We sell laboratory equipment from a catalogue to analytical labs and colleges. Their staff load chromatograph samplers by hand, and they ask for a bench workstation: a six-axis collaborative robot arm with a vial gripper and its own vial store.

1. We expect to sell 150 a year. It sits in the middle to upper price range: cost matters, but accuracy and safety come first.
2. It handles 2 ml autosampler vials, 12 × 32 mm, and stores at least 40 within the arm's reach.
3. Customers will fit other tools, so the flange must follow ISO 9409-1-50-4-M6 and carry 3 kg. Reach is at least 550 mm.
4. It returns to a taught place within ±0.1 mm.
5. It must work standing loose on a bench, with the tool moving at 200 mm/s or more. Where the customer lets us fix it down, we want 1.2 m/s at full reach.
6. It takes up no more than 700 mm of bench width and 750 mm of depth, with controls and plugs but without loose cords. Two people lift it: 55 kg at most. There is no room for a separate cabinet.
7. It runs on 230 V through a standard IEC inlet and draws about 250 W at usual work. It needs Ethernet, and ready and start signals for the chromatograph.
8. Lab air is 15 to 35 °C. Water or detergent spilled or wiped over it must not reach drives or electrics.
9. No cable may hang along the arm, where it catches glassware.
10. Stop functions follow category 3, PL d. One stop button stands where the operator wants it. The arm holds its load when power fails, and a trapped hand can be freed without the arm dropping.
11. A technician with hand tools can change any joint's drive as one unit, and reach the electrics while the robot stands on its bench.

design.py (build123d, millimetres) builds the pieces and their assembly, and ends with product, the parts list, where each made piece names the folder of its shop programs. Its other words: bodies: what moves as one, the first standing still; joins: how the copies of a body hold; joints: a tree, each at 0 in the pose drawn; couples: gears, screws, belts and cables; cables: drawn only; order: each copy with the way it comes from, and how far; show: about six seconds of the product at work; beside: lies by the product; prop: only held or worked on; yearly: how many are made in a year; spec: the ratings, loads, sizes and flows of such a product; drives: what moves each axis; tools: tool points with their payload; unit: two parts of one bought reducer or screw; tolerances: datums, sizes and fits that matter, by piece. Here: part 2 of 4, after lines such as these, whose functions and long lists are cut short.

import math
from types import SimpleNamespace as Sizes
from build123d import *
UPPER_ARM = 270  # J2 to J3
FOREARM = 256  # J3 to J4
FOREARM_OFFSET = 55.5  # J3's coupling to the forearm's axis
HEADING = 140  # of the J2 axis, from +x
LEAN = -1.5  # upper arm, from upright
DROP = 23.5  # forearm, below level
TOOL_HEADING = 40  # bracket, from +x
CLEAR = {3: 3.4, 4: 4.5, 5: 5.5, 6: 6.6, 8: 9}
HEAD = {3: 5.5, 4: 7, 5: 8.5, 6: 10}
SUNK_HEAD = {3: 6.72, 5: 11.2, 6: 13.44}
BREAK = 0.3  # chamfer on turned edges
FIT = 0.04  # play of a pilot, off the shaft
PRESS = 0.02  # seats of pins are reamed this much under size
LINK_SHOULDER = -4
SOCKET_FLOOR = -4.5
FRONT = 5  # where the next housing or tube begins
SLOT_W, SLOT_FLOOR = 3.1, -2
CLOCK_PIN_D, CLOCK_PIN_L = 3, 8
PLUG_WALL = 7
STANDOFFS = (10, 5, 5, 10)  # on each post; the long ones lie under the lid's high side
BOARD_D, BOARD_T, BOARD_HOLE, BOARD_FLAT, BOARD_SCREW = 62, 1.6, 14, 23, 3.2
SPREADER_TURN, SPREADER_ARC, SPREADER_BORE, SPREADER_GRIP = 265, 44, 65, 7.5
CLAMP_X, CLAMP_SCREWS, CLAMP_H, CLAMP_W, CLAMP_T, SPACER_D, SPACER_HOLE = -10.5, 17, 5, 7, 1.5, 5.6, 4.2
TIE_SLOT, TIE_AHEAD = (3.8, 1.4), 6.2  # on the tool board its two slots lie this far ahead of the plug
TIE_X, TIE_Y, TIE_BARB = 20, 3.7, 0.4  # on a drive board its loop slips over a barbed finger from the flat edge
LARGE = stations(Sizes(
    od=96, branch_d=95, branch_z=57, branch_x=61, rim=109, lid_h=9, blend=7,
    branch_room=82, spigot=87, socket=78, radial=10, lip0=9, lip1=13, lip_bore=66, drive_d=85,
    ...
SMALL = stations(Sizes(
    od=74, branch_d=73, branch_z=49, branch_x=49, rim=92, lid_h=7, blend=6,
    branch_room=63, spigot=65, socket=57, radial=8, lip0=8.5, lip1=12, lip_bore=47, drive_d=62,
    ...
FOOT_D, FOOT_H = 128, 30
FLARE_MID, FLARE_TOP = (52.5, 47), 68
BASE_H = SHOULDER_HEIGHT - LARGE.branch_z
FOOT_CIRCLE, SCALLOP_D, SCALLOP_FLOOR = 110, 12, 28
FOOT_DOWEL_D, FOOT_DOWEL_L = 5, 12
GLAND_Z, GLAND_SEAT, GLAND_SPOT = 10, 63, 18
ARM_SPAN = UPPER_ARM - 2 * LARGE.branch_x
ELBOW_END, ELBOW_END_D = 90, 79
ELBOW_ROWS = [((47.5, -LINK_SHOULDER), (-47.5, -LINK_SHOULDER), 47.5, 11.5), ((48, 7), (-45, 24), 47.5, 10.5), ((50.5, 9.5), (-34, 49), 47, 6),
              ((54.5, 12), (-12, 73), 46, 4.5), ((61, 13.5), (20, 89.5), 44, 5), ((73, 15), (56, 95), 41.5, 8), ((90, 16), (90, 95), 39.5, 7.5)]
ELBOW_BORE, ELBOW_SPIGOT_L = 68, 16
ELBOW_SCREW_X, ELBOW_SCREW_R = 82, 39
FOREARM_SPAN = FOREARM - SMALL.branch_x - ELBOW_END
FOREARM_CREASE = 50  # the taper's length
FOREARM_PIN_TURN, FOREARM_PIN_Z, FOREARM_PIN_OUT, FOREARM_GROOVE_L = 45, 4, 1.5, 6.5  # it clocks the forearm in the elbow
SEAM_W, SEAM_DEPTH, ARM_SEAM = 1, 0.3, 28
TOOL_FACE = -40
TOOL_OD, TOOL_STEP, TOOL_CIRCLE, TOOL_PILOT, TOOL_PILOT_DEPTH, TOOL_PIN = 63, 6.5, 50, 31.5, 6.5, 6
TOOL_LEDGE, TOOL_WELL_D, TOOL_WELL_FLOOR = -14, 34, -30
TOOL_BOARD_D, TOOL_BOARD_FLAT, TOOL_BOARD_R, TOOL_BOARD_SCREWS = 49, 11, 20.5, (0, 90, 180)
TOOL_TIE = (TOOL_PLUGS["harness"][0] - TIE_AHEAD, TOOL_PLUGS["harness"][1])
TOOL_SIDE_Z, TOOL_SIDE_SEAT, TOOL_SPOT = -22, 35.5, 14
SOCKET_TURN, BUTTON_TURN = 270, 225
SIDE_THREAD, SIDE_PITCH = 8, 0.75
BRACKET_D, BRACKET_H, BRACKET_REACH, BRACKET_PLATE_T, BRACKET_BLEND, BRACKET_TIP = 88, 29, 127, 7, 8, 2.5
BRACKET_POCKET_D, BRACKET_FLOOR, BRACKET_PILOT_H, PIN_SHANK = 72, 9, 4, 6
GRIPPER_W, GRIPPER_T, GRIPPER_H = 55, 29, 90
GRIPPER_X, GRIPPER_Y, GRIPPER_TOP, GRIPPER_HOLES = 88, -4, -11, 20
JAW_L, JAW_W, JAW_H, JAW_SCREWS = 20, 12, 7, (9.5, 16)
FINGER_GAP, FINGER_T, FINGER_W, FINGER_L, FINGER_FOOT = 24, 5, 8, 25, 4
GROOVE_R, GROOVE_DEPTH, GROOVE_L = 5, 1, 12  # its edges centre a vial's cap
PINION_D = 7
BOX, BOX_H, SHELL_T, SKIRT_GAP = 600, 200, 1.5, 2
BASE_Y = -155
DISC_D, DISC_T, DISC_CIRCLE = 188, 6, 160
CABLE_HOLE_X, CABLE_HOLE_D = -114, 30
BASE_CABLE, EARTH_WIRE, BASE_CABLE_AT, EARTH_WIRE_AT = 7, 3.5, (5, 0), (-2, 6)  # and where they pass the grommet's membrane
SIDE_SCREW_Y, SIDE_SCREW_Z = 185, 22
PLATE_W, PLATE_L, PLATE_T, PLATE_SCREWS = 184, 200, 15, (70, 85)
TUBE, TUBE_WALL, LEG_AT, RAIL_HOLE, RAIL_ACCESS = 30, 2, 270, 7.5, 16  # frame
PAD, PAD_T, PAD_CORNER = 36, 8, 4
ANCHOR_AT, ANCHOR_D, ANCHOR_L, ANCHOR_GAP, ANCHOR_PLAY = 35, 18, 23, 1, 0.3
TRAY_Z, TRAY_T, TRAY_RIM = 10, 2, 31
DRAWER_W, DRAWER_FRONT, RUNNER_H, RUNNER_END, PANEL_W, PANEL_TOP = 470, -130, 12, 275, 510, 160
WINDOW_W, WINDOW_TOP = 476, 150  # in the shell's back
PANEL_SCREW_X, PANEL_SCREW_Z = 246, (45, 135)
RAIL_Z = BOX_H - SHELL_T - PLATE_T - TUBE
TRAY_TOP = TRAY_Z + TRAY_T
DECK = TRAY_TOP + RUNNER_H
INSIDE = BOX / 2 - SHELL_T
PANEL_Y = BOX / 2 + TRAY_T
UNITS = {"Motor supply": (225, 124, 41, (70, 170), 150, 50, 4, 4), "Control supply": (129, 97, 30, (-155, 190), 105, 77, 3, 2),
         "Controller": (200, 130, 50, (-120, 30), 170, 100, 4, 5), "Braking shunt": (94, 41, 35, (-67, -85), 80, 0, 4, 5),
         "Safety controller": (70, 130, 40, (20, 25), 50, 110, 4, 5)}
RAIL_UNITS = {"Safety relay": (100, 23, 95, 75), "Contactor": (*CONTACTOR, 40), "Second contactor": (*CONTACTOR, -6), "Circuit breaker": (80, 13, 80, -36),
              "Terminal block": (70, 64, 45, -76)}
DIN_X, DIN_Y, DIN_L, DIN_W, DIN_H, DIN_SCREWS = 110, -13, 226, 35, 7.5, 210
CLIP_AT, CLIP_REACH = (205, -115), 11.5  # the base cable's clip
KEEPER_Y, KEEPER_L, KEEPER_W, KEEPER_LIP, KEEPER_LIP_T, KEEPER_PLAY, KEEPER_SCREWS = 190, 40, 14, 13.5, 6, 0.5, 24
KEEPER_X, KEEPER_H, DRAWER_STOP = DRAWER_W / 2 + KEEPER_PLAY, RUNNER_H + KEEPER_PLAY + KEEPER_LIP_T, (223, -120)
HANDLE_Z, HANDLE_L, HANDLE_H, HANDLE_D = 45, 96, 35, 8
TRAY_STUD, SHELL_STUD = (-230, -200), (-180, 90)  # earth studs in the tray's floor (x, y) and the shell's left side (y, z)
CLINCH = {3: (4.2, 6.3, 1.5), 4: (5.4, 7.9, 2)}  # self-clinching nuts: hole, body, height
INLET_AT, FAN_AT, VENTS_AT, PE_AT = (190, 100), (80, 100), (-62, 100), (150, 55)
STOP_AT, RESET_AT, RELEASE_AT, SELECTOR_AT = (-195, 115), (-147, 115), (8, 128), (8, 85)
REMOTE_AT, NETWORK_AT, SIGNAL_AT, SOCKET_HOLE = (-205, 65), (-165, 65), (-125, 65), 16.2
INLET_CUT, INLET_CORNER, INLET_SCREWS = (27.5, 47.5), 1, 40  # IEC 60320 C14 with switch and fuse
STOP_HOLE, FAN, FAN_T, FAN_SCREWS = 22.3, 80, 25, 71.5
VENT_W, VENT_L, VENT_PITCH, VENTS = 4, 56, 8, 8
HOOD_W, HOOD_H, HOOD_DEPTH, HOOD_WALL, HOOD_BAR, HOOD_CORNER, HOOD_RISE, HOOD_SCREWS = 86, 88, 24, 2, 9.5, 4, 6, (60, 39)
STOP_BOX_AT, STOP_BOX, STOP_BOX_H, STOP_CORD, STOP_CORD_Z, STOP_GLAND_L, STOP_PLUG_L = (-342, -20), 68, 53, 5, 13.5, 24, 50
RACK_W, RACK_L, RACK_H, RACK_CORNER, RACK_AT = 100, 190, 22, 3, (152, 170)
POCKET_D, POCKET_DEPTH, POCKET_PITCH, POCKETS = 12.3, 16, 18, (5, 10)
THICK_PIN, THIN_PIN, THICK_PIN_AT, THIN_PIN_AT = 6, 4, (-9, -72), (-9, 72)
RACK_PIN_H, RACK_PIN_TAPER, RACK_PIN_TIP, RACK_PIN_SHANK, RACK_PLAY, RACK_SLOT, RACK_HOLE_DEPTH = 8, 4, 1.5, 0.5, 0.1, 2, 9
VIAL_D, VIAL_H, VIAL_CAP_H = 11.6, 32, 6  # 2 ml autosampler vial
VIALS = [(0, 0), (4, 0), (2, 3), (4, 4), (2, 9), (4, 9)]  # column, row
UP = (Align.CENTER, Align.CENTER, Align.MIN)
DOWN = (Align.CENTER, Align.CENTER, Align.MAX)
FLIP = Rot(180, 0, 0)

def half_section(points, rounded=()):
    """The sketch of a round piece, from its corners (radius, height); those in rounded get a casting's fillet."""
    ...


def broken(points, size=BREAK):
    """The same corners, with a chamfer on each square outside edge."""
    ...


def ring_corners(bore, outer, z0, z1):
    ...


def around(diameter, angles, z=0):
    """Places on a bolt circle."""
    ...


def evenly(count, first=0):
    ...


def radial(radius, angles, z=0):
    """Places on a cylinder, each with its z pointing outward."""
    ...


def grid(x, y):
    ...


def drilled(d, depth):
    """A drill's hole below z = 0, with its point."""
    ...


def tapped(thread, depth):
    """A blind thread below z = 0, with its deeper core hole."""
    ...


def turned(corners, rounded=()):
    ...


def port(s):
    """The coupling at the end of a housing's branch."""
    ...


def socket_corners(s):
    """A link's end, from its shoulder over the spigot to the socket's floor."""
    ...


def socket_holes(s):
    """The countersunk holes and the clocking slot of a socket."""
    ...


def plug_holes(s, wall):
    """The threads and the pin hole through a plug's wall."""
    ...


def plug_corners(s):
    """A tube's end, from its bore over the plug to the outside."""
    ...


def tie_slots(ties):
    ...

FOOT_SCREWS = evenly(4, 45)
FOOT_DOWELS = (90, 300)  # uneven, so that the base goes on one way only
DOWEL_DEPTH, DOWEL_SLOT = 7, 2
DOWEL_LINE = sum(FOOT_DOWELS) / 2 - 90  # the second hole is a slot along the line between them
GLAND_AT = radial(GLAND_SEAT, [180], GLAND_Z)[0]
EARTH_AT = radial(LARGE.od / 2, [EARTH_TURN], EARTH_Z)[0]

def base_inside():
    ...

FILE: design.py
def make_base():
    s = LARGE
    with BuildPart() as base:
        with BuildSketch(Plane.XZ):
            with BuildLine():
                Polyline((s.od / 2, FLARE_TOP), (s.od / 2, BASE_H + LINK_SHOULDER), *[(r, BASE_H + z) for r, z in socket_corners(s)], *base_inside(),
                         (FOOT_D / 2 - 0.5, 0), (FOOT_D / 2, 0.5), (FOOT_D / 2, FOOT_H))
                ThreePointArc((FOOT_D / 2, FOOT_H), FLARE_MID, (s.od / 2, FLARE_TOP))
            make_face()
        revolve(axis=Axis.Z)
        with Locations(*around(FOOT_CIRCLE, FOOT_SCREWS, SCALLOP_FLOOR)):
            Cylinder(SCALLOP_D / 2, BASE_H, align=UP, mode=Mode.SUBTRACT)
            Hole(CLEAR[6] / 2, SCALLOP_FLOOR)
        dowel_hole, dowel_slot = around(FOOT_CIRCLE, FOOT_DOWELS)
        with Locations(dowel_hole * FLIP):
            add(drilled(FOOT_DOWEL_D + PRESS, DOWEL_DEPTH), mode=Mode.SUBTRACT)
        with BuildSketch():
            with Locations(dowel_slot.position):
                SlotCenterToCenter(DOWEL_SLOT, FOOT_DOWEL_D + PRESS, rotation=DOWEL_LINE)
        extrude(amount=DOWEL_DEPTH, mode=Mode.SUBTRACT)
        with Locations(GLAND_AT):
            Cylinder(GLAND_SPOT / 2, 3, align=UP, mode=Mode.SUBTRACT)
            Hole(12 / 2, 20)  # M12 x 1.5 for the cable gland
        with Locations(EARTH_AT):
            Hole(4 / 2, 12)
        with Locations((0, 0, BASE_H)):
            add(socket_holes(s), mode=Mode.SUBTRACT)
    return base.part


def seam_corners(r, z):
    return [(r, z - SEAM_W), (r - SEAM_DEPTH, z - SEAM_W / 4), (r, z)]


def upper_arm_corners():
    s = LARGE
    end = [(s.room / 2, FRONT + 12), (s.socket / 2 - PLUG_WALL, FRONT + 4), *plug_corners(s)]
    return broken(end + seam_corners(s.od / 2, ARM_SEAM) + [(r, ARM_SPAN - z) for r, z in reversed(end)])


ARM_ENDS = [Location(), Pos(0, 0, ARM_SPAN) * FLIP]


def make_upper_arm():
    with BuildPart() as arm:
        revolve(half_section(upper_arm_corners()), Axis.Z)
        with Locations(*ARM_ENDS):
            add(plug_holes(LARGE, PLUG_WALL), mode=Mode.SUBTRACT)
    return arm.part


def elbow_sweep(hollow):
    """The elbow's outside, or the room in it, lofted through its sections."""
    with BuildPart() as sweep:
        for inner, outer, half, wall in ELBOW_ROWS:
            a, b = Vector(inner[0], 0, inner[1]), Vector(outer[0], 0, outer[1])
            with BuildSketch(Plane(origin=(a + b) / 2, x_dir=a - b, z_dir=(a - b).cross(Vector(0, 1, 0)))):
                Ellipse((a - b).length / 2 - wall * hollow, half - wall * hollow)
        loft()
    return sweep.part


ELBOW_MOUTH = Pos(ELBOW_END, 0, FOREARM_OFFSET) * Rot(0, 90, 0)
ELBOW_SCREWS = [ELBOW_MOUTH * at for at in radial(ELBOW_SCREW_R, evenly(4), ELBOW_SCREW_X - ELBOW_END)]
ELBOW_GROOVE = ELBOW_MOUTH * Rot(0, 0, 180 - FOREARM_PIN_TURN) * Pos(ELBOW_BORE / 2, 0, 0)


def make_elbow():
    s, sunk = LARGE, SUNK_HEAD[5] / 2
    with BuildPart() as elbow:
        add(elbow_sweep(False))
        add(elbow_sweep(True), mode=Mode.SUBTRACT)
        with Locations(FLIP):
            add(turned([*socket_corners(s)[:-1], (s.socket / 2, LINK_SHOULDER)]))
            Cylinder(s.socket / 2, -2 * SOCKET_FLOOR, mode=Mode.SUBTRACT)
            add(socket_holes(s), mode=Mode.SUBTRACT)
        with Locations(ELBOW_MOUTH):
            Hole(ELBOW_BORE / 2, ELBOW_SPIGOT_L + 1)
        with BuildSketch(Plane(ELBOW_GROOVE)):
            SlotCenterToCenter(2 * FOREARM_PIN_OUT, SLOT_W)
        extrude(amount=-FOREARM_GROOVE_L, mode=Mode.SUBTRACT)
        with Locations(*ELBOW_SCREWS):
            add(turned([(0, 2), (sunk + 2, 2), (CLEAR[5] / 2, CLEAR[5] / 2 - sunk), (CLEAR[5] / 2, -7), (0, -7)]), mode=Mode.SUBTRACT)
    return elbow.part


def forearm_corners():
    s, spigot, crease, end = SMALL, (ELBOW_BORE - FIT) / 2, FOREARM_SPAN - FOREARM_CREASE, FOREARM_SPAN + ELBOW_SPIGOT_L
    seam = seam_corners(s.od / 2, crease)
    return broken([(s.room / 2, FRONT + 12), (s.socket / 2 - PLUG_WALL, FRONT + 4), *plug_corners(s), *seam, (ELBOW_END_D / 2, FOREARM_SPAN), (spigot, FOREARM_SPAN), (spigot, end),
                   (ELBOW_BORE / 2 - PLUG_WALL, end), (ELBOW_BORE / 2 - PLUG_WALL, FOREARM_SPAN - 3), (s.room / 2 + 1.5, FOREARM_SPAN - 10), (s.room / 2, crease)])


FOREARM_THREADS = radial(ELBOW_BORE / 2, evenly(4), FOREARM_SPAN + ELBOW_END - ELBOW_SCREW_X)
FOREARM_PIN_AT = radial(ELBOW_BORE / 2, [FOREARM_PIN_TURN], FOREARM_SPAN + FOREARM_PIN_Z)[0]


def make_forearm():
    with BuildPart() as forearm:
        revolve(half_section(forearm_corners()), Axis.Z)
        add(plug_holes(SMALL, PLUG_WALL), mode=Mode.SUBTRACT)
        with Locations(*FOREARM_THREADS):
            Hole(5 / 2, PLUG_WALL + 1)
        with Locations(FOREARM_PIN_AT):
            Hole((CLOCK_PIN_D - PRESS) / 2, PLUG_WALL + 1)
    return forearm.part


# ---------------------------------------------------------------- tool

TOOL_SCREWS = evenly(4, 45)
TOOL_THREAD, TOOL_BOARD_THREAD = 8.5, 6
SOCKET_AT, BUTTON_AT = radial(TOOL_SIDE_SEAT, (SOCKET_TURN, BUTTON_TURN), TOOL_SIDE_Z)


def tool_flange_corners():
    s, step, recess = SMALL, TOOL_FACE + TOOL_STEP, TOOL_FACE + TOOL_PILOT_DEPTH
    return broken([(0, recess), (TOOL_PILOT / 2, recess), (TOOL_PILOT / 2, TOOL_FACE), (TOOL_OD / 2, TOOL_FACE), (TOOL_OD / 2, step), (s.od / 2, step), (s.od / 2, LINK_SHOULDER),
                   *socket_corners(s), (s.throat / 2, SOCKET_FLOOR), (s.throat / 2, TOOL_LEDGE), (TOOL_WELL_D / 2, TOOL_LEDGE), (TOOL_WELL_D / 2, TOOL_WELL_FLOOR), (0, TOOL_WELL_FLOOR)])


def make_tool_flange():
    with BuildPart() as flange:
        revolve(half_section(tool_flange_corners()), Axis.Z)
        with Locations(*[at * FLIP for at in around(TOOL_CIRCLE, TOOL_SCREWS, TOOL_FACE)]):
            add(tapped(6, TOOL_THREAD), mode=Mode.SUBTRACT)
        with Locations(Pos(TOOL_CIRCLE / 2, 0, TOOL_FACE) * FLIP):
            add(drilled(TOOL_PIN, DOWEL_DEPTH), mode=Mode.SUBTRACT)
        with Locations(*around(2 * TOOL_BOARD_R, TOOL_BOARD_SCREWS, TOOL_LEDGE)):
            add(tapped(3, TOOL_BOARD_THREAD), mode=Mode.SUBTRACT)
        with Locations(SOCKET_AT, BUTTON_AT):
            Cylinder(TOOL_SPOT / 2, 3, align=UP, mode=Mode.SUBTRACT)
            Hole(SIDE_THREAD / 2, 22)
        add(socket_holes(SMALL), mode=Mode.SUBTRACT)
    return flange.part


def make_tool_board():
    with BuildPart() as board:
        with BuildSketch():
            Circle(TOOL_BOARD_D / 2)
            split(bisect_by=Plane.XZ.offset(TOOL_BOARD_FLAT), keep=Keep.BOTTOM)
            with Locations(*around(2 * TOOL_BOARD_R, TOOL_BOARD_SCREWS)):
                Circle(BOARD_SCREW / 2, mode=Mode.SUBTRACT)
            with Locations(*tie_slots([TOOL_TIE])):
                SlotOverall(*TIE_SLOT, mode=Mode.SUBTRACT)
        extrude(amount=BOARD_T)
    return board.part


PLATE_FACE = GRIPPER_Y - GRIPPER_T / 2  # the bracket's face that the gripper is screwed to
GRIPPER_SCREWS = [Pos(GRIPPER_X + x, PLATE_FACE - BRACKET_PLATE_T, z - BRACKET_H / 2) * Rot(90, 0, 0) for x, z in grid(GRIPPER_HOLES, GRIPPER_HOLES)]
GRIPPER_PINS = [Pos(GRIPPER_X + x, PLATE_FACE - BRACKET_PLATE_T, -BRACKET_H / 2) * Rot(90, 0, 0) for x, _ in grid(GRIPPER_HOLES, 0)]


def bracket_outline():
    with BuildSketch() as outline:
        Circle(BRACKET_D / 2)
        with Locations((0, PLATE_FACE)):
            Rectangle(BRACKET_REACH, BRACKET_PLATE_T, align=(Align.MIN, Align.MAX))
        fillet(outline.vertices().filter_by_position(Axis.X, 1, BRACKET_D / 2 - 1), BRACKET_BLEND)
        fillet(outline.vertices().group_by(Axis.X)[-1], BRACKET_TIP)
    return outline.sketch


def make_bracket():
    """z = 0 lies on the tool flange's face."""
    with BuildPart() as bracket:
        extrude(bracket_outline(), -BRACKET_H)
        revolve(half_section(broken([(0, -1), ((TOOL_PILOT - FIT) / 2, -1), ((TOOL_PILOT - FIT) / 2, BRACKET_PILOT_H), (0, BRACKET_PILOT_H)], 0.5)), Axis.Z)
        with Locations((0, 0, -BRACKET_FLOOR)):
            Cylinder(BRACKET_POCKET_D / 2, BRACKET_H, align=DOWN, mode=Mode.SUBTRACT)
        with Locations(*around(TOOL_CIRCLE, TOOL_SCREWS)):
            Hole(CLEAR[6] / 2, BRACKET_H)
        with Locations((TOOL_CIRCLE / 2, 0, 0)):
            Hole((TOOL_PIN - PRESS) / 2, PIN_SHANK)
        with Locations(*GRIPPER_SCREWS):
            Hole(CLEAR[3] / 2, BRACKET_PLATE_T)
        with Locations(*GRIPPER_PINS):
            Hole((CLOCK_PIN_D - PRESS) / 2, BRACKET_PLATE_T)
    return bracket.part


GRIPPER_BOTTOM = GRIPPER_TOP - GRIPPER_H
GRIPPER_HOLE_Z = TOOL_FACE - BRACKET_H / 2 - GRIPPER_BOTTOM
GRIPPER_LEAD = (-GRIPPER_W / 2, 0, TOOL_SIDE_Z - 4 - GRIPPER_BOTTOM)


def make_gripper():
    """z = 0 is the underside, where the jaws run in a T-slot."""
    with BuildPart() as body:
        Box(GRIPPER_W, GRIPPER_T, GRIPPER_H, align=UP)
        chamfer(body.edges().filter_by(Axis.Z), 1.5)
        with BuildSketch(Plane.YZ):
            Rectangle(8.1, 3, align=(Align.CENTER, Align.MIN))
            with Locations((0, 3)):
                Rectangle(14.1, 4.1, align=(Align.CENTER, Align.MIN))
        extrude(amount=GRIPPER_W / 2 - 1, both=True, mode=Mode.SUBTRACT)
        with Locations(*[Pos(x, -GRIPPER_T / 2, GRIPPER_HOLE_Z + z) * Rot(90, 0, 0) for x, z in grid(GRIPPER_HOLES, GRIPPER_HOLES)]):
            Hole(3 / 2, 6.5)
        with BuildSketch(Plane.XZ.offset(GRIPPER_T / 2)):
            with Locations((-GRIPPER_HOLES / 2, GRIPPER_HOLE_Z)):
                Circle((CLOCK_PIN_D + PRESS) / 2)
            with Locations((GRIPPER_HOLES / 2, GRIPPER_HOLE_Z)):
                SlotCenterToCenter(1, CLOCK_PIN_D + PRESS)
        extrude(amount=-4, mode=Mode.SUBTRACT)
        Cylinder(1.52, 15, align=UP, mode=Mode.SUBTRACT)
        with Locations(Pos(GRIPPER_LEAD) * Rot(0, -90, 0)):
            Cylinder(4.5, 3, align=UP)
    return body.part


def make_jaw():
    """A jaw with its rack; x = 0 is the finger's gripping face."""
    with BuildPart() as jaw:
        with Locations((0, 0, -0.05)):
            Box(JAW_L, JAW_W, JAW_H - 0.05, align=(Align.MIN, Align.CENTER, Align.MAX))
        with Locations((0, 0, -0.05)):
            Box(12, 8, 3.1, align=(Align.MIN, Align.CENTER, Align.MIN))
        with Locations((0, 0, 3.05)):
            Box(12, 14, 2, align=(Align.MIN, Align.CENTER, Align.MIN))
        with Locations((12, PINION_D / 2 + 0.1, 5.05)):
            Box(28, 6.9 - PINION_D / 2, 2, align=(Align.MAX, Align.MIN, Align.MIN))  # its teeth are a smooth face
        with Locations(*[(x, 0, -JAW_H) for x in JAW_SCREWS]):
            Hole(3 / 2, 5.5)
    return jaw.part


def make_gripper_pinion():
    return turned([(0, 5.2), (PINION_D / 2, 5.2), (PINION_D / 2, 7.05), (1.5, 7.05), (1.5, 15), (0, 15)])


def make_finger():
    with BuildPart() as finger:
        with BuildSketch(Plane.XZ):
            Polygon((0, 0), (JAW_L, 0), (JAW_L, -FINGER_FOOT), (FINGER_T, -FINGER_FOOT), (FINGER_T, -FINGER_L), (0, -FINGER_L), align=None)
        extrude(amount=FINGER_W / 2, both=True)
        with Locations((GROOVE_DEPTH - GROOVE_R, 0, -FINGER_L)):
            Cylinder(GROOVE_R, GROOVE_L, align=UP, mode=Mode.SUBTRACT)
        with Locations(*[(x, 0, 0) for x in JAW_SCREWS]):
            Hole(CLEAR[3] / 2, FINGER_FOOT)
    return finger.part


PLUG_Z, PLUG_L = 8, 12


def make_tool_socket():
    """M8 panel socket with its angled plug screwed on."""
    with BuildPart() as socket:
        Cylinder(SIDE_THREAD / 2, 9, align=DOWN)
        Cylinder(5.5, 4, align=UP)
        with Locations((0, 0, 4)):
            Cylinder(4.5, 8, align=UP)
        with Locations(Pos(0, 0, PLUG_Z) * Rot(-90, 0, 0)):
            Cylinder(3, PLUG_L, align=UP)
    return socket.part


def make_teach_button():
    return turned([(0, -12), (SIDE_THREAD / 2, -12), (SIDE_THREAD / 2, 0), (5, 0), (5, 1), (3, 1.3), (3, 2), (0, 2)])


# ---------------------------------------------------------------- pedestal

DISC_SCREWS = evenly(4)
SHELL_HOLES = [(at.position.X, BASE_Y + at.position.Y) for at in around(FOOT_CIRCLE, FOOT_SCREWS) + around(DISC_CIRCLE, DISC_SCREWS)]
RACK_PINS = {d: (RACK_AT[0] + x, RACK_AT[1] + y) for d, (x, y) in ((THICK_PIN, THICK_PIN_AT), (THIN_PIN, THIN_PIN_AT))}
KEEPERS = [Pos(0, KEEPER_Y, TRAY_TOP) * Rot(0, 0, turn) * Pos(KEEPER_X, 0, 0) for turn in (0, 180)]
KEEPER_HOLES = [(KEEPER_W / 2, y) for _, y in grid(0, KEEPER_SCREWS)]
KEEPER_NUTS = [((at * Pos(*hole)).position.X, (at * Pos(*hole)).position.Y) for at in KEEPERS for hole in KEEPER_HOLES]
SIDE_SCREWS = [Pos(x, y, SIDE_SCREW_Z) * Rot(0, math.copysign(90, x), 0) for x, y in grid(BOX, 2 * SIDE_SCREW_Y)]
PANEL_SCREWS = [(x, z) for x, _ in grid(2 * PANEL_SCREW_X, 0) for z in PANEL_SCREW_Z]
SHELL_STUD_AT = Pos(-BOX / 2, *SHELL_STUD) * Rot(0, 90, 0)
LEGS = grid(2 * LEG_AT, 2 * LEG_AT)
FOOT_PADS = [Pos(x, y, TRAY_TOP) * Rot(0, 0, 180 * (y > 0)) for x, y in LEGS]
ANCHORS = [(x, y - math.copysign(ANCHOR_AT, y)) for x, y in LEGS]
LEG_L = RAIL_Z - TRAY_TOP - PAD_T
CROSS_RAIL_L, SIDE_RAIL_L, TOP_RAIL_L = 2 * LEG_AT - TUBE, 2 * LEG_AT + TUBE + 10, 2 * LEG_AT + 10
CROSS_RAILS = (BASE_Y - PLATE_SCREWS[1], BASE_Y + PLATE_SCREWS[1], LEG_AT)
PLATE_BORE_D, PLATE_BORE_DEPTH = 11, 7


def make_mounting_disc():
    with BuildPart() as disc:
        Cylinder(DISC_D / 2, DISC_T, align=UP)
        with Locations(*around(FOOT_CIRCLE, FOOT_SCREWS)):
            Hole(CLEAR[6] / 2)
        with Locations(*around(FOOT_CIRCLE, FOOT_DOWELS)):
            Hole((FOOT_DOWEL_D - PRESS) / 2)
        with Locations(*around(DISC_CIRCLE, DISC_SCREWS, DISC_T)):
            CounterSinkHole(CLEAR[6] / 2, SUNK_HEAD[6] / 2, counter_sink_angle=90)
    return disc.part


def bend_section(outside, level, thickness, way):
    """The sketch of a square bend whose inside radius is the sheet's thickness; way is 1 if the flange rises."""
    with BuildSketch(Plane.XZ) as bend:
        with Locations((outside - 2 * thickness, level + way * 2 * thickness)):
            Circle(2 * thickness)
            Circle(thickness, mode=Mode.SUBTRACT)
            Rectangle(3 * thickness, 3 * thickness, align=(Align.MIN, Align.MAX if way > 0 else Align.MIN), mode=Mode.INTERSECT)
    return bend.sketch


SHELL_FLAT = BOX - 4 * SHELL_T
SHELL_SIDES = {0: 2 * INSIDE - 0.6, 90: BOX, 180: 2 * INSIDE - 0.6, 270: BOX}  # direction: width; front and back lap the sides


def make_pedestal_shell():
    with BuildPart() as shell:
        with Locations((0, 0, BOX_H)):
            Box(SHELL_FLAT, SHELL_FLAT, SHELL_T, align=DOWN)
        for turn, width in SHELL_SIDES.items():
            extrude(Rot(0, 0, turn) * bend_section(BOX / 2, BOX_H, SHELL_T, -1), SHELL_FLAT / 2, both=True)
            with Locations(Rot(0, 0, turn) * Pos(INSIDE + SHELL_T / 2, 0, SKIRT_GAP)):
                Box(SHELL_T, width, BOX_H - 2 * SHELL_T - SKIRT_GAP, align=UP)
        with Locations((0, BOX / 2, 0)):
            Box(WINDOW_W, 10, WINDOW_TOP, align=UP, mode=Mode.SUBTRACT)
        for holes, d in ((SHELL_HOLES, CLEAR[8]), ([(CABLE_HOLE_X, BASE_Y)], CABLE_HOLE_D), *[([at], pin + RACK_PIN_SHANK) for pin, at in RACK_PINS.items()]):
            with Locations(*[(x, y, BOX_H) for x, y in holes]):
                Hole(d / 2, SHELL_T)
        with Locations(*SIDE_SCREWS):
            Hole(CLEAR[5] / 2, SHELL_T)
        with Locations(*[Pos(x, BOX / 2, z) * Rot(90, 0, 0) for x, z in PANEL_SCREWS]):
            Hole(CLINCH[4][0] / 2, SHELL_T)
        with Locations(SHELL_STUD_AT):
            Hole(4 / 2, SHELL_T)
    return shell.part


TRAY_SIDES = {0: INSIDE, 180: INSIDE, 270: INSIDE - 0.3}  # direction: outside of the flange; the back is open for the drawer
TRAY_FLOOR, TRAY_FLANGE, TRAY_ANCHOR = 2 * INSIDE - 4 * TRAY_T - 4, 2 * INSIDE - 20, ANCHOR_D + 4


def make_tray():
    with BuildPart() as tray:
        with Locations((0, 0, TRAY_Z)):
            Box(TRAY_FLOOR, TRAY_FLOOR, TRAY_T, align=UP)
        for turn, outside in TRAY_SIDES.items():
            extrude(Rot(0, 0, turn) * bend_section(outside, TRAY_Z, TRAY_T, 1), TRAY_FLANGE / 2, both=True)
            with Locations(Rot(0, 0, turn) * Pos(0, 0, TRAY_Z)):
                Box(outside - 2 * TRAY_T, TRAY_FLANGE, TRAY_T, align=(Align.MIN, Align.CENTER, Align.MIN))
            with Locations(Rot(0, 0, turn) * Pos(outside - TRAY_T / 2, 0, TRAY_Z + 2 * TRAY_T)):
                Box(TRAY_T, TRAY_FLANGE, TRAY_RIM - TRAY_Z - 2 * TRAY_T, align=UP)
        for holes, d in ((LEGS, CLEAR[6]), (ANCHORS, TRAY_ANCHOR), ([TRAY_STUD], 4), (KEEPER_NUTS, CLINCH[4][0])):
            with Locations(*[(x, y, TRAY_Z) for x, y in holes]):
                Hole(d / 2, TRAY_T)
        with Locations(*SIDE_SCREWS):
            Hole(CLINCH[4][0] / 2, SHELL_T + TRAY_T)
    return tray.part


def make_drawer_keeper():
    """x = 0 is the face that guides the runner, z = 0 stands on the tray."""
    under = KEEPER_H - KEEPER_LIP_T
    with BuildPart() as keeper:
        with BuildSketch(Plane.XZ):
            Polygon((0, 0), (KEEPER_W, 0), (KEEPER_W, KEEPER_H), (-KEEPER_LIP, KEEPER_H), (-KEEPER_LIP, under), (0, under), align=None)
        extrude(amount=KEEPER_L / 2, both=True)
        with Locations(*KEEPER_HOLES):
            Hole(CLEAR[4] / 2)
    return keeper.part


def unit_screws(thread):
    return [(x + dx, y + dy) for *_, (x, y), along, across, size, _ in UNITS.values() if size == thread for dx, dy in grid(along, across)]


def vent_slots():
    """Centres on the rear panel: the fan's guard, and the air inlet."""
    return [(x + (k - (VENTS - 1) / 2) * VENT_PITCH, z) for x, z in (FAN_AT, VENTS_AT) for k in range(VENTS)]


DECK_W, PANEL_FOOT = DRAWER_W - 4 * TRAY_T, DECK + 2 * TRAY_T
DECK_NUTS = [*[(DIN_X, DIN_Y + y) for _, y in grid(0, DIN_SCREWS)], CLIP_AT]
STOP_NUTS = [(x, DRAWER_STOP[1]) for x, _ in grid(2 * DRAWER_STOP[0], 0)]
HANDLE_HOLES = [(x, HANDLE_Z) for x, _ in grid(HANDLE_L, 0)]
INLET_NUTS = [(INLET_AT[0] + x, INLET_AT[1]) for x, _ in grid(INLET_SCREWS, 0)]
FAN_HOLES = [(FAN_AT[0] + x, FAN_AT[1] + z) for x, z in grid(FAN_SCREWS, FAN_SCREWS)]
HOODS_AT = [(x, z + HOOD_RISE) for x, z in (FAN_AT, VENTS_AT)]
HOOD_HOLES = [(x + dx, z + HOOD_SCREWS[1]) for x, z in HOODS_AT for dx, _ in grid(HOOD_SCREWS[0], 0)]  # between the fan and the window's upper edge
DECK_HOLES = {"M4 screws of the units": (unit_screws(4), CLEAR[4]), "M3 screws of the units": (unit_screws(3), CLEAR[3]),
              "nuts of rail, clip and stop screws": (DECK_NUTS + STOP_NUTS, CLINCH[4][0])}
PANEL_HOLES = {"stop button and switches": ([STOP_AT, RELEASE_AT, SELECTOR_AT], STOP_HOLE), "reset button and sockets": ([RESET_AT, REMOTE_AT, NETWORK_AT, SIGNAL_AT], SOCKET_HOLE),
               "fan, handle and hoods": (FAN_HOLES + HANDLE_HOLES + HOOD_HOLES, CLEAR[4]),
               "nuts of the inlet": (INLET_NUTS, CLINCH[3][0]), "earth stud": ([PE_AT], 4), "screws into the shell": (PANEL_SCREWS, CLEAR[5])}


def make_drawer():
    """It carries all the electrics, and slides out of the back on its two runners while the robot stands."""
    along = (Align.CENTER, Align.MIN, Align.MAX)
    with BuildPart() as drawer:
        with Locations((0, DRAWER_FRONT, DECK)):
            Box(DECK_W, PANEL_Y - 2 * TRAY_T - DRAWER_FRONT, TRAY_T, align=along)
        for side in (Pos(0, (DRAWER_FRONT + RUNNER_END) / 2) * Rot(0, 0, turn) for turn in (0, 180)):
            extrude(side * bend_section(DRAWER_W / 2, DECK, TRAY_T, -1), (RUNNER_END - DRAWER_FRONT) / 2, both=True)
            with Locations(side * Pos((DRAWER_W - TRAY_T) / 2, 0, TRAY_TOP)):
                Box(TRAY_T, RUNNER_END - DRAWER_FRONT, RUNNER_H - 2 * TRAY_T, align=UP)
        extrude(Rot(0, 0, 90) * bend_section(PANEL_Y, DECK - TRAY_T, TRAY_T, 1), DECK_W / 2, both=True)
        with BuildSketch(Plane.XZ.offset(-PANEL_Y)):
            for width, foot in ((DECK_W, DECK + TRAY_T), (PANEL_W, PANEL_FOOT)):
                with Locations((0, foot)):
                    Rectangle(width, PANEL_TOP - foot, align=(Align.CENTER, Align.MIN))
            with Locations(INLET_AT):
                RectangleRounded(*INLET_CUT, INLET_CORNER, mode=Mode.SUBTRACT)
            with Locations(*vent_slots()):
                SlotOverall(VENT_L, VENT_W, rotation=90, mode=Mode.SUBTRACT)
            for holes, d in PANEL_HOLES.values():
                with Locations(*holes):
                    Circle(d / 2, mode=Mode.SUBTRACT)
        extrude(amount=TRAY_T)
        for holes, d in DECK_HOLES.values():
            with Locations(*[(x, y, DECK) for x, y in holes]):
                Hole(d / 2, TRAY_T)
    return drawer.part


def make_vent_hood():
    """z = 0 lies on the rear panel, bedded in silicone, and y points up; the hood is open below."""
    with BuildPart() as hood:
        with BuildSketch():
            RectangleRounded(HOOD_W, HOOD_H, HOOD_CORNER)
        extrude(amount=HOOD_DEPTH)
        with BuildSketch():
            with Locations((0, -HOOD_BAR)):
                RectangleRounded(HOOD_W - 2 * HOOD_WALL, HOOD_H, HOOD_CORNER)
        extrude(amount=HOOD_DEPTH - HOOD_WALL, mode=Mode.SUBTRACT)
        with Locations(*[Pos(x, HOOD_SCREWS[1], 0) * FLIP for x, _ in grid(HOOD_SCREWS[0], 0)]):
            add(tapped(4, HANDLE_THREAD), mode=Mode.SUBTRACT)
    return hood.part


def box_tube(length, height=TUBE):
    """Along z, about its middle."""
    with BuildPart() as tube:
        with BuildSketch():
            RectangleRounded(height, TUBE, 2 * TUBE_WALL)
            RectangleRounded(height - 2 * TUBE_WALL, TUBE - 2 * TUBE_WALL, TUBE_WALL, mode=Mode.SUBTRACT)
        extrude(amount=length / 2, both=True)
    return tube.part


def make_top_rail():
    """It carries the shell under the vial rack."""
    return box_tube(TOP_RAIL_L, PLATE_T)


def make_leg():
    return box_tube(LEG_L)


def make_side_rail():
    return box_tube(SIDE_RAIL_L)


def rail_holes(side):
    return [Pos(side * TUBE / 2, 0, z) * Rot(0, 90 * side, 0) for z in (-PLATE_SCREWS[0], PLATE_SCREWS[0])]


def make_cross_rail():
    """The plate's bolts clamp the upper wall alone; a socket reaches their nuts through the lower one."""
    with BuildPart() as rail:
        add(box_tube(CROSS_RAIL_L))
        for side, d in ((-1, RAIL_HOLE), (1, RAIL_ACCESS)):
            with Locations(*rail_holes(side)):
                Hole(d / 2, 2 * TUBE_WALL)
    return rail.part


def make_foot_pad():
    """Its M6 thread under the leg takes a rubber foot, and its tail an anchor."""
    with BuildPart() as pad:
        with BuildSketch():
            with Locations((0, ANCHOR_AT / 2)):
                RectangleRounded(PAD, PAD + ANCHOR_AT, PAD_CORNER)
            Circle(6 / 2, mode=Mode.SUBTRACT)
            with Locations((0, ANCHOR_AT)):
                Circle((ANCHOR_D + ANCHOR_PLAY) / 2, mode=Mode.SUBTRACT)
        extrude(amount=PAD_T)
    return pad.part


def make_anchor():
    with BuildPart() as anchor:
        Cylinder(ANCHOR_D / 2, ANCHOR_L)
        Hole(8 / 2)
    return anchor.part

def make_mounting_plate():
    with BuildPart() as plate:
        Box(PLATE_W, PLATE_L, PLATE_T, align=UP)
        with Locations(*around(FOOT_CIRCLE, FOOT_SCREWS), *around(DISC_CIRCLE, DISC_SCREWS)):
            Hole(6 / 2)
        with Locations(*[(x, y, PLATE_T) for x, y in grid(2 * PLATE_SCREWS[0], 2 * PLATE_SCREWS[1])]):
            CounterBoreHole(CLEAR[6] / 2, PLATE_BORE_D / 2, PLATE_BORE_DEPTH)
    return plate.part


def pocket(column, row):
    return (column - (POCKETS[0] - 1) / 2) * POCKET_PITCH, (row - (POCKETS[1] - 1) / 2) * POCKET_PITCH


RACK_LEAD_IN = 0.8


def make_vial_rack():
    with BuildPart() as rack:
        with BuildSketch():
            RectangleRounded(RACK_W, RACK_L, RACK_CORNER)
        extrude(amount=RACK_H)
        with Locations((0, 0, RACK_H)):
            with GridLocations(POCKET_PITCH, POCKET_PITCH, *POCKETS):
                CounterSinkHole(POCKET_D / 2, POCKET_D / 2 + RACK_LEAD_IN, POCKET_DEPTH, 90)
        with Locations(Pos(*THICK_PIN_AT) * FLIP):
            CounterSinkHole((THICK_PIN + RACK_PLAY) / 2, (THICK_PIN + RACK_PLAY) / 2 + RACK_LEAD_IN, RACK_HOLE_DEPTH, 90)
        with BuildSketch():
            with Locations(THIN_PIN_AT):
                SlotCenterToCenter(RACK_SLOT, THIN_PIN + RACK_PLAY, rotation=90)
        extrude(amount=RACK_HOLE_DEPTH, mode=Mode.SUBTRACT)
    return rack.part


def rack_pin(d):
    """z = 0 is the deck; its head is clinched in the sheet from below."""
    shank, head = (d + RACK_PIN_SHANK) / 2, d / 2 + 1.2
    return turned([(0, -SHELL_T - 0.5), (head, -SHELL_T - 0.5), (head, -SHELL_T), (shank, -SHELL_T), (shank, -0.2), (d / 2, -0.2), (d / 2, RACK_PIN_H - RACK_PIN_TAPER),
                   (RACK_PIN_TIP / 2, RACK_PIN_H), (0, RACK_PIN_H)])


def make_vial():
    r, neck = VIAL_D / 2, VIAL_H - VIAL_CAP_H
    return turned([(0, 0), (r - 0.5, 0), (r, 0.5), (r, neck - 4), (4.5, neck - 1.5), (4.5, VIAL_H - 1), (3.2, VIAL_H - 1), (3.2, neck - 2), (r - 1, neck - 4.5), (r - 1, 1), (0, 1)])


def make_vial_cap():
    return turned([(4.5, VIAL_H - VIAL_CAP_H), (VIAL_D / 2, VIAL_H - VIAL_CAP_H), (VIAL_D / 2, VIAL_H), (0, VIAL_H), (0, VIAL_H - 1), (4.5, VIAL_H - 1)])


# ---------------------------------------------------------------- bought electrics and fasteners

TERMINAL_STEP, TERMINAL_DROP = 17, 7


def unit_case(length, width, height, ends):
    """A case with a step for a row of terminals at each of these ends."""
    with BuildPart() as case:
        Box(length, width, height, align=UP)
        with Locations(*[(end * (length - TERMINAL_STEP) / 2, 0, height - TERMINAL_DROP - 5) for end in ends]):
            Box(TERMINAL_STEP, width, height, align=UP, mode=Mode.SUBTRACT)
            Box(10, width - 6, 5, align=UP)
    return case.part


def screwed_unit(name):
    length, width, height, _, along, across, thread, depth = UNITS[name]
    with BuildPart() as unit:
        add(unit_case(length, width, height, [1]))
        if name == "Controller":
            with Locations((0, 0, height)):
                with GridLocations(0, 10, 1, 12):
                    Box(length, 7, 6, align=DOWN, mode=Mode.SUBTRACT)  # between its cooling fins
        with GridLocations(along, across, 2, 2 if across else 1):
            Hole(thread / 2, depth + 1)
    return unit.part


def rail_unit(name):
    """z = 0 lies on the rail, under whose edges it hooks."""
    length, width, height, _ = RAIL_UNITS[name]
    with BuildPart() as unit:
        add(unit_case(length, width, height, [-1, 1]))
        Box(length, width, 4, align=DOWN)
        for across, depth in ((DIN_W, 1), (DIN_W - 3, 4)):
            Box(across, width, depth, align=DOWN, mode=Mode.SUBTRACT)
    return unit.part


def make_din_rail():
    with BuildPart() as rail:
        with BuildSketch(Plane.XZ):
            Polygon((0, 0), (13.5, 0), (13.5, DIN_H - 1), (DIN_W / 2, DIN_H - 1), (DIN_W / 2, DIN_H), (12.5, DIN_H), (12.5, 1), (0, 1), align=None)
            mirror(about=Plane.YZ)
        extrude(amount=DIN_L / 2, both=True)
        with GridLocations(0, DIN_SCREWS, 1, 2):
            Hole(CLEAR[4] / 2)
    return rail.part


CLIP_T = 1.2


def make_cable_clip():
    """A P-clip, drawn shut; the cable runs along y."""
    r = BASE_CABLE / 2
    with BuildPart() as clip:
        with BuildSketch(Plane.XZ):
            Rectangle(CLIP_REACH + 5, 2 * CLIP_T, align=(Align.MIN, Align.MIN))
            with Locations((0, r + CLIP_T)):
                Circle(r + CLIP_T)
                Circle(r, mode=Mode.SUBTRACT)
        extrude(amount=5, both=True)
        with Locations((CLIP_REACH, 0)):
            Hole(4.4 / 2)
    return clip.part


def make_push_button():
    return turned([(0, -26), (7, -26), (7, -15), (8, -15), (8, 0), (9, 0), (9, 1.2), (8.2, 2), (6, 2), (6, 2.3), (0, 2.3)])


def make_panel_socket():
    return turned([(0, -15), (8, -15), (8, 0), (10, 0), (10, 4), (6, 4), (6, -5), (4.2, -5), (4.2, 3.5), (0, 3.5)])


def make_remote_socket():
    """A panel socket with the stop box's plug screwed on."""
    return turned([(0, -15), (8, -15), (8, 0), (10, 0), (10, 4), (7.5, 4), (7.5, STOP_PLUG_L - 12), (4, STOP_PLUG_L), (0, STOP_PLUG_L)])


def make_stop_box():
    """Base, lid and cable gland in one."""
    with BuildPart() as box:
        with BuildSketch():
            RectangleRounded(STOP_BOX, STOP_BOX, 5)
        extrude(amount=STOP_BOX_H)
        fillet(box.edges().group_by(Axis.Z)[-1], 2)
        with Locations((0, 0, STOP_BOX_H)):
            with GridLocations(STOP_BOX - 13, STOP_BOX - 13, 2, 2):
                Hole(3, 1.5)  # the lid's sunk screws
        with Locations(Pos(0, STOP_BOX / 2, STOP_CORD_Z) * Rot(-90, 0, 0)):
            add(turned([(0, 0), (12, 0), (12, STOP_GLAND_L - 5), (7, STOP_GLAND_L), (0, STOP_GLAND_L)]))
    return box.part


MUSHROOM = [(14.75, 0), (14.75, 11), (10, 11), (10, 20), (20, 22), (20, 33), (14, 39), (0, 39)]


def make_stop_box_button():
    return turned([(0, 0), *MUSHROOM])


HANDLE_THREAD = 8


def make_drawer_handle():
    half, top = HANDLE_L / 2, HANDLE_H - HANDLE_D / 2
    with BuildPart() as handle:
        with BuildLine(Plane.XZ):
            FilletPolyline((-half, 0), (-half, top), (half, top), (half, 0), radius=1.5 * HANDLE_D)
        with BuildSketch():
            with Locations((-half, 0)):
                Circle(HANDLE_D / 2)
        sweep()
        with GridLocations(HANDLE_L, 0, 2, 1):
            Hole(4 / 2, HANDLE_THREAD)
    return handle.part


def make_mains_inlet():
    with BuildPart() as inlet:
        Box(INLET_CUT[0] - 0.6, INLET_CUT[1] - 0.6, 24, align=DOWN)
        with BuildSketch():
            RectangleRounded(31, 51.5, 2)
            SlotOverall(INLET_SCREWS + 10, 12)
        extrude(amount=3)
        with Locations((0, -13, 3)):
            Box(24, 16, 16, align=DOWN, mode=Mode.SUBTRACT)
        with Locations((0, 14, 3)):
            Box(19, 12, 3, align=UP)  # the switch
        with Locations(*[(x, 0, 3) for x, _ in grid(INLET_SCREWS, 0)]):
            CounterSinkHole(CLEAR[3] / 2, SUNK_HEAD[3] / 2, counter_sink_angle=90)
    return inlet.part


SWITCH_DEPTH = 43


def panel_switch(head, handle=None):
    """For a 22 mm hole: a round head, with a flat key or grip on it, and a contact block behind."""
    with BuildPart() as switch:
        revolve(half_section([(0, -13), (11, -13), (11, 0), *head]), Axis.Z)
        with Locations((0, 0, -13)):
            Box(15, 15, SWITCH_DEPTH - 13, align=DOWN)
        if handle:
            with Locations((0, 0, head[-1][1])):
                Box(*handle, align=UP)
    return switch.part


def make_stop_button():
    return panel_switch(MUSHROOM)


def make_release_switch():
    return panel_switch([*MUSHROOM[:2], (9, 11), (9, 20), (0, 20)], (2.5, 20, 22))


def make_axis_selector():
    with BuildPart() as selector:
        add(panel_switch([*MUSHROOM[:2], (11, 11), (11, 14), (0, 14)], (7, 22, 13)))
        with Locations(*around(26, evenly(6, 30), 11)):
            Box(2.5, 0.6, 0.3, align=DOWN, mode=Mode.SUBTRACT)  # a tick for each axis
    return selector.part


def make_stop_nut():
    return turned(ring_corners(22, 29, -TRAY_T - 6, -TRAY_T))


def make_fan():
    """Frame and impeller in one."""
    with BuildPart() as fan:
        with BuildSketch():
            RectangleRounded(FAN, FAN, 4)
            Circle(38.2, mode=Mode.SUBTRACT)
            Circle(17.5)
            with GridLocations(FAN_SCREWS, FAN_SCREWS, 2, 2):
                Circle(4.3 / 2, mode=Mode.SUBTRACT)
        extrude(amount=FAN_T)
        with Locations(*[at * Rot(40, 0, 0) for at in around(55.5, evenly(7), FAN_T / 2)]):
            Box(22.5, 18, 1.2)
    return fan.part


def make_gland():
    with BuildPart() as gland:
        with BuildSketch():
            RegularPolygon(7.5, 6, major_radius=False)
        extrude(amount=3)
        revolve(half_section([(0, -8), (6, -8), (6, 4.5), (7.5, 4.5), (7.5, 15), (5.5, 19), (0, 19)]), Axis.Z)
        Hole(BASE_CABLE / 2)
    return gland.part


def make_grommet():
    """Its membrane closes round the two cables, and keeps spills out."""
    r = CABLE_HOLE_D / 2
    with BuildPart() as grommet:
        revolve(half_section([(0, 0), (r - 3, 0), (r - 3, 1.5), (r + 2, 1.5), (r + 3, 0), (r, 0), (r, -SHELL_T), (r + 3, -SHELL_T), (r + 2, -SHELL_T - 1.5),
                              (r - 3, -SHELL_T - 1.5), (r - 3, -1), (0, -1)]), Axis.Z)
        for at, d in ((BASE_CABLE_AT, BASE_CABLE), (EARTH_WIRE_AT, EARTH_WIRE)):
            with Locations(at):
                Hole(d / 2)
    return grommet.part


def make_rubber_foot():
    return turned([(0, -TRAY_Z), (9.5, -TRAY_Z), (10.7, 1.2 - TRAY_Z), (12.5, 0), (11.5, 0), (11.5, -2), (0, -2)])


def make_foot_stud():
    return turned([(0, -2), (11.5, -2), (11.5, 0), (3, 0), (3, 17.4), (2.4, 18), (0, 18)])


LUG_T = 0.8


def make_earth_lug():
    with BuildPart() as lug:
        with BuildSketch():
            Circle(4)
            Rectangle(10, 4, align=(Align.MIN, Align.CENTER))
            Circle(4.3 / 2, mode=Mode.SUBTRACT)
        extrude(amount=LUG_T)
    return lug.part


def hexagon(across):
    with BuildSketch() as sketch:
        RegularPolygon(across / 2, 6, major_radius=False)
    return sketch.sketch


def screw(d, length, head):
    """A socket screw with a "cap" (ISO 4762), "button" (ISO 7380) or "sunk" (ISO 10642) head."""
    shank = [(0, -length), (0.4 * d, -length), (d / 2, 0.1 * d - length)]
    if head == "cap":
        top, key, corners = d, 0.8 * d, [(d / 2, 0), (HEAD[d] / 2, 0), (HEAD[d] / 2, 0.9 * d), (HEAD[d] / 2 - 0.1 * d, d)]
    elif head == "button":
        top, key, corners = 0.55 * d, 0.63 * d, [(d / 2, 0), (0.95 * d, 0), (0.95 * d, 0.1 * d), (0.75 * d, 0.36 * d), (0.42 * d, 0.55 * d)]
    else:
        top, key, corners = 0, 0.65 * d, [(d / 2, (d - SUNK_HEAD[d]) / 2), (SUNK_HEAD[d] / 2, 0)]
    with BuildPart() as part:
        revolve(half_section([*shank, *corners, (0, top)]), Axis.Z)
        extrude(Pos(0, 0, top) * hexagon(key), -0.4 * d, mode=Mode.SUBTRACT)
    return part.part


def nut(d, across, height):
    with BuildPart() as part:
        extrude(hexagon(across), height)
        Hole(d / 2)
    return part.part


def lock_nut(d, across, height, overall):
    """With a nylon insert (ISO 10511)."""
    with BuildPart() as part:
        extrude(hexagon(across), height)
        revolve(half_section([(0, height), (0.47 * across, height), (0.4 * across, overall), (0, overall)]), Axis.Z)
        Hole(d / 2)
    return part.part


def clinch_nut(d):
    hole, body, height = CLINCH[d]
    return turned([(d / 2, -0.9), (hole / 2, -0.9), (hole / 2, 0), (body / 2, 0), (body / 2, height), (d / 2, height)])


def make_earth_stud():
    return turned([(0, 0), (2, 0), (2, 9.5), (1.55, 10), (0, 10)])


def dowel(d, length):
    return turned(broken([(0, 0), (d / 2, 0), (d / 2, length), (0, length)]))


def make_diamond_pin():
    """Its head bears only along the bolt circle, so the pilot alone sets the centre."""
    with BuildPart() as pin:
        add(dowel(TOOL_PIN - PRESS, TOOL_PIN))
        with BuildSketch():
            Polygon((2, 0), (0.8, 3), (-0.8, 3), (-2, 0), (-0.8, -3), (0.8, -3), align=None)
        extrude(amount=TOOL_PIN, mode=Mode.INTERSECT)
        add(turned([(0, 0), (TOOL_PIN / 2, 0), (TOOL_PIN / 2, 1 - PIN_SHANK), (TOOL_PIN / 2 - BREAK, -PIN_SHANK), (0, -PIN_SHANK)]))
    return pin.part


def standoff(length):
    with BuildPart() as part:
        extrude(hexagon(5.5), length)
        Cylinder(3 / 2, 6, align=DOWN)
        with Locations((0, 0, length)):
            Hole(3 / 2, 4)
    return part.part


# ---------------------------------------------------------------- the pose
# A joint has two frames on one axis: its housing's, and that of the link which its output flange is screwed into.

TOP = Pos(0, BASE_Y, BOX_H)
FOOT = TOP * Pos(0, 0, DISC_T)
L1 = FOOT * Pos(0, 0, BASE_H)
H1 = L1 * Rot(0, 0, HEADING)
L2 = H1 * port(LARGE)
H2 = L2 * Rot(0, 0, LEAN)
H3 = H2 * Pos(UPPER_ARM, 0, 0) * Rot(0, 0, 180)
L3 = H3 * Rot(0, 0, DROP - LEAN - 90)
ELBOW = L3 * FLIP
H4 = ELBOW * Pos(FOREARM, 0, FOREARM_OFFSET - SMALL.branch_z) * Rot(0, 0, 180)
L4 = H4 * Rot(0, 0, DROP)
H5 = L4 * port(SMALL).inverse()
L5 = H5 * Rot(0, 0, 90)
H6 = L5 * port(SMALL).inverse()
TOOL_TURN = TOOL_HEADING - HEADING - 90
L6 = H6 * Rot(0, 0, TOOL_TURN)
BRACKET = L6 * Pos(0, 0, TOOL_FACE)
GRIPPER = L6 * Pos(GRIPPER_X, GRIPPER_Y, GRIPPER_BOTTOM)
JAWS = [GRIPPER * Rot(0, 0, turn) * Pos(FINGER_GAP / 2, 0, 0) for turn in (0, 180)]

HOUSINGS, LINKS = [H1, H2, H3, H4, H5, H6], [L1, L2, L3, L4, L5, L6]
LH, SH, LL, SL = HOUSINGS[:3], HOUSINGS[3:], LINKS[:3], LINKS[3:]
ARM, WRIST = H2 * port(LARGE), H4 * port(SMALL)
LARGE_COUPLINGS, SMALL_COUPLINGS = [*LL, ARM, H3 * port(LARGE)], [*SL, WRIST]
COUPLINGS = [(at, LARGE) for at in LARGE_COUPLINGS] + [(at, SMALL) for at in SMALL_COUPLINGS]
SIZED = [(at, LARGE) for at in LH] + [(at, SMALL) for at in SH]
RACK = Pos(*RACK_AT, BOX_H)
TIED = [*[at * Pos(TIE_X, TIE_Y, s.board0) for at, s in SIZED], L6 * Pos(*TOOL_TIE, TOOL_LEDGE)]
CLAMPS = [at * Pos(CLAMP_X, 0, s.board1) for at, s in SIZED]
SPREADERS = [at * Rot(0, 0, SPREADER_TURN) * Pos(0, 0, LARGE.brake0) for at in LH]


def on_panel(at, inside=False):
    """A place on the rear panel, with its z pointing away from the panel."""
    return Pos(at[0], PANEL_Y - TRAY_T * inside, at[1]) * Rot(90, 0, 0) * Rot(0, 0 if inside else 180, 0)


def on_deck(x, y, under=False):
    """A place on the drawer's floor, with its z pointing away from it."""
    return Pos(x, y, DECK - TRAY_T) * FLIP if under else Pos(x, y, DECK)


# Earth studs of rear panel, tray and shell, from the sheet's outer face; then all four lugs, the base's first
STUDS = [on_panel(PE_AT) * FLIP, Pos(*TRAY_STUD, TRAY_Z), SHELL_STUD_AT]
LUGS = [FOOT * EARTH_AT * Rot(0, 0, 60), on_panel(PE_AT, True) * Rot(0, 0, 60), Pos(*TRAY_STUD, TRAY_TOP) * Rot(0, 0, -90), SHELL_STUD_AT * Pos(0, 0, SHELL_T)]
CLINCHED = [*[at * Pos(0, 0, -SHELL_T - TRAY_T) * FLIP for at in SIDE_SCREWS], *[Pos(x, INSIDE, z) * Rot(90, 0, 0) for x, z in PANEL_SCREWS],
            *[on_deck(*at, True) for at in DECK_NUTS + STOP_NUTS], *[Pos(x, y, TRAY_Z) * FLIP for x, y in KEEPER_NUTS]]
CLINCHED_IN = len(SIDE_SCREWS) * ["Tray"] + len(PANEL_SCREWS) * ["Pedestal shell"] + len(DECK_NUTS + STOP_NUTS) * ["Drawer"] + len(KEEPER_NUTS) * ["Tray"]


def each(piece, frames, places=(Location(),)):
    return [frame * place * piece for frame in frames for place in places]


def from_front(diameter, angles, z):
    return [at * FLIP for at in around(diameter, angles, z)]


def on_rail(name):
    return Pos(DIN_X, RAIL_UNITS[name][3], DECK + DIN_H)


def half_in(places, pin):
    return [at * Pos(0, 0, -pin[1] / 2) for at in places]


def rotor_bearings(s):
    return [Pos(0, 0, s.seat0), Pos(0, 0, s.rear0)]


if __name__ == "__main__":
    sunk_m3, cap_m3 = screw(3, 10, "sunk"), screw(3, 10, "cap")
    sunk_m3x8, button_m4, pin_3, pin_5 = screw(3, 8, "sunk"), screw(4, 6, "button"), dowel(CLOCK_PIN_D, CLOCK_PIN_L), dowel(FOOT_DOWEL_D, FOOT_DOWEL_L)
    short_standoff, long_standoff = standoff(min(STANDOFFS)), standoff(max(STANDOFFS))
    plate_bolts = [TOP * Pos(x, y, 0) for x, y in grid(2 * PLATE_SCREWS[0], 2 * PLATE_SCREWS[1])]
    lock_nut_m4, panel_socket, switch_nut, button_m4x8 = lock_nut(4, 7, 3.2, 5), make_panel_socket(), make_stop_nut(), screw(4, 8, "button")
    vials = [RACK * Pos(*pocket(*place), RACK_H - POCKET_DEPTH) for place in VIALS]
    assembly = Compound(children=[
        Location() * make_pedestal_shell(),  # Pedestal shell-1
        Location() * make_tray(),  # Tray-1
        *each(make_foot_pad(), FOOT_PADS),  # Foot pad
        *each(make_anchor(), [Pos(x, y, ANCHOR_GAP + ANCHOR_L / 2) for x, y in ANCHORS]),  # Anchor
        *each(make_leg(), [Pos(x, y, RAIL_Z - LEG_L / 2) for x, y in LEGS]),  # Leg
        *each(make_side_rail(), [Pos(x, 0, RAIL_Z + TUBE / 2) * Rot(90, 0, 0) for x in (-LEG_AT, LEG_AT)]),  # Side rail
        *each(make_cross_rail(), [Pos(0, y, RAIL_Z + TUBE / 2) * Rot(0, 90, 0) for y in CROSS_RAILS]),  # Cross rail
        Pos(0, RACK_AT[1], RAIL_Z + TUBE + PLATE_T / 2) * Rot(0, 90, 0) * make_top_rail(),  # Top rail-1
        *each(make_rubber_foot(), [Pos(x, y, TRAY_Z) for x, y in LEGS]),  # Rubber foot
        *each(make_foot_stud(), [Pos(x, y, TRAY_Z) for x, y in LEGS]),  # Foot stud
        TOP * Pos(0, 0, -SHELL_T - PLATE_T) * make_mounting_plate(),  # Mounting plate-1
        *each(screw(6, 20, "cap"), plate_bolts, [Pos(0, 0, -SHELL_T - PLATE_BORE_DEPTH)]),  # Plate bolt
        *each(turned(ring_corners(6.4, 12, 0, 1.6)), plate_bolts, [Pos(0, 0, -SHELL_T - PLATE_T - TUBE_WALL) * FLIP]),  # Plate washer
        *each(lock_nut(6, 10, 5.2, 7), plate_bolts, [Pos(0, 0, -SHELL_T - PLATE_T - TUBE_WALL - 1.6) * FLIP]),  # Plate nut
        *each(clinch_nut(4), CLINCHED),  # Clinch nut
        *each(button_m4, [*SIDE_SCREWS, *map(on_panel, PANEL_SCREWS)]),  # Shell screw
        Location() * make_drawer(),  # Drawer-1
        on_deck(*UNITS["Motor supply"][3]) * screwed_unit("Motor supply"),  # Motor supply-1
        on_deck(*UNITS["Control supply"][3]) * screwed_unit("Control supply"),  # Control supply-1
        on_deck(*UNITS["Controller"][3]) * screwed_unit("Controller"),  # Controller-1
        on_deck(*UNITS["Braking shunt"][3]) * screwed_unit("Braking shunt"),  # Braking shunt-1
        on_deck(*UNITS["Safety controller"][3]) * screwed_unit("Safety controller"),  # Safety controller-1
        *each(button_m4, [on_deck(*at, True) for at in unit_screws(4)]),  # Unit screw, thread lock
        *each(screw(3, 4, "button"), [on_deck(*at, True) for at in unit_screws(3)]),  # Supply screw, thread lock
        on_deck(DIN_X, DIN_Y) * make_din_rail(),  # DIN rail-1
        on_rail("Safety relay") * rail_unit("Safety relay"),  # Safety relay-1
        on_rail("Contactor") * rail_unit("Contactor"),  # Contactor-1
        on_rail("Second contactor") * rail_unit("Second contactor"),  # Second contactor-1
        on_rail("Circuit breaker") * rail_unit("Circuit breaker"),  # Circuit breaker-1
        on_rail("Terminal block") * rail_unit("Terminal block"),  # Terminal block-1
        *each(make_drawer_keeper(), KEEPERS),  # Drawer keeper
        *each(screw(4, 25, "cap"), [Pos(x, y, TRAY_TOP + KEEPER_H) for x, y in KEEPER_NUTS]),  # Keeper screw
        *each(screw(4, 6, "cap"), [on_deck(*at) for at in STOP_NUTS]),  # Drawer stop screw, thread lock
        on_panel((0, HANDLE_Z)) * make_drawer_handle(),  # Drawer handle-1
        *each(button_m4x8, [on_panel(at, True) for at in HANDLE_HOLES]),  # Handle screw, thread lock
        on_deck(*CLIP_AT) * Pos(-CLIP_REACH, 0, 0) * make_cable_clip(),  # Cable clip-1
        *each(button_m4x8, [on_deck(*at) * Pos(0, 0, grip) for at, grip in zip(DECK_NUTS, (1, 1, 2 * CLIP_T))]),  # Deck screw, thread lock
        on_panel(INLET_AT) * make_mains_inlet(),  # Mains inlet-1
        *each(clinch_nut(3), [on_panel(at, True) for at in INLET_NUTS]),  # Inlet nut
        *each(sunk_m3x8, [on_panel(at) * Pos(0, 0, 3) for at in INLET_NUTS]),  # Inlet screw
        on_panel(STOP_AT) * make_stop_button(),  # Emergency stop button-1
        on_panel(STOP_AT) * switch_nut,  # Stop button nut-1
        on_panel(RESET_AT) * make_push_button(),  # Reset button-1
        on_panel(RESET_AT, True) * nut(16, 18, 3),  # Reset button nut-1
        on_panel(RELEASE_AT) * make_release_switch(),  # Brake release switch-1
        on_panel(RELEASE_AT) * switch_nut,  # Brake release switch nut-1
        on_panel(SELECTOR_AT) * make_axis_selector(),  # Axis selector-1
        on_panel(SELECTOR_AT) * switch_nut,  # Axis selector nut-1
        on_panel(REMOTE_AT) * make_remote_socket(),  # Stop socket-1
        on_panel(REMOTE_AT, True) * nut(16, 19, 3),  # Stop socket nut-1
        Pos(*STOP_BOX_AT) * make_stop_box(),  # Stop box-1
        Pos(*STOP_BOX_AT, STOP_BOX_H) * make_stop_box_button(),  # Stop box button-1
        on_panel(NETWORK_AT) * panel_socket,  # Network socket-1
        on_panel(NETWORK_AT, True) * nut(16, 19, 3),  # Network socket nut-1
        on_panel(SIGNAL_AT) * panel_socket,  # Signal socket-1
        on_panel(SIGNAL_AT, True) * nut(16, 19, 3),  # Signal socket nut-1
        on_panel(FAN_AT, True) * make_fan(),  # Fan-1
        *each(screw(4, 35, "button"), map(on_panel, FAN_HOLES)),  # Fan screw
        *each(lock_nut_m4, [on_panel(at, True) * Pos(0, 0, FAN_T) for at in FAN_HOLES]),  # Fan nut
        *each(make_vent_hood(), map(on_panel, HOODS_AT)),  # Vent hood
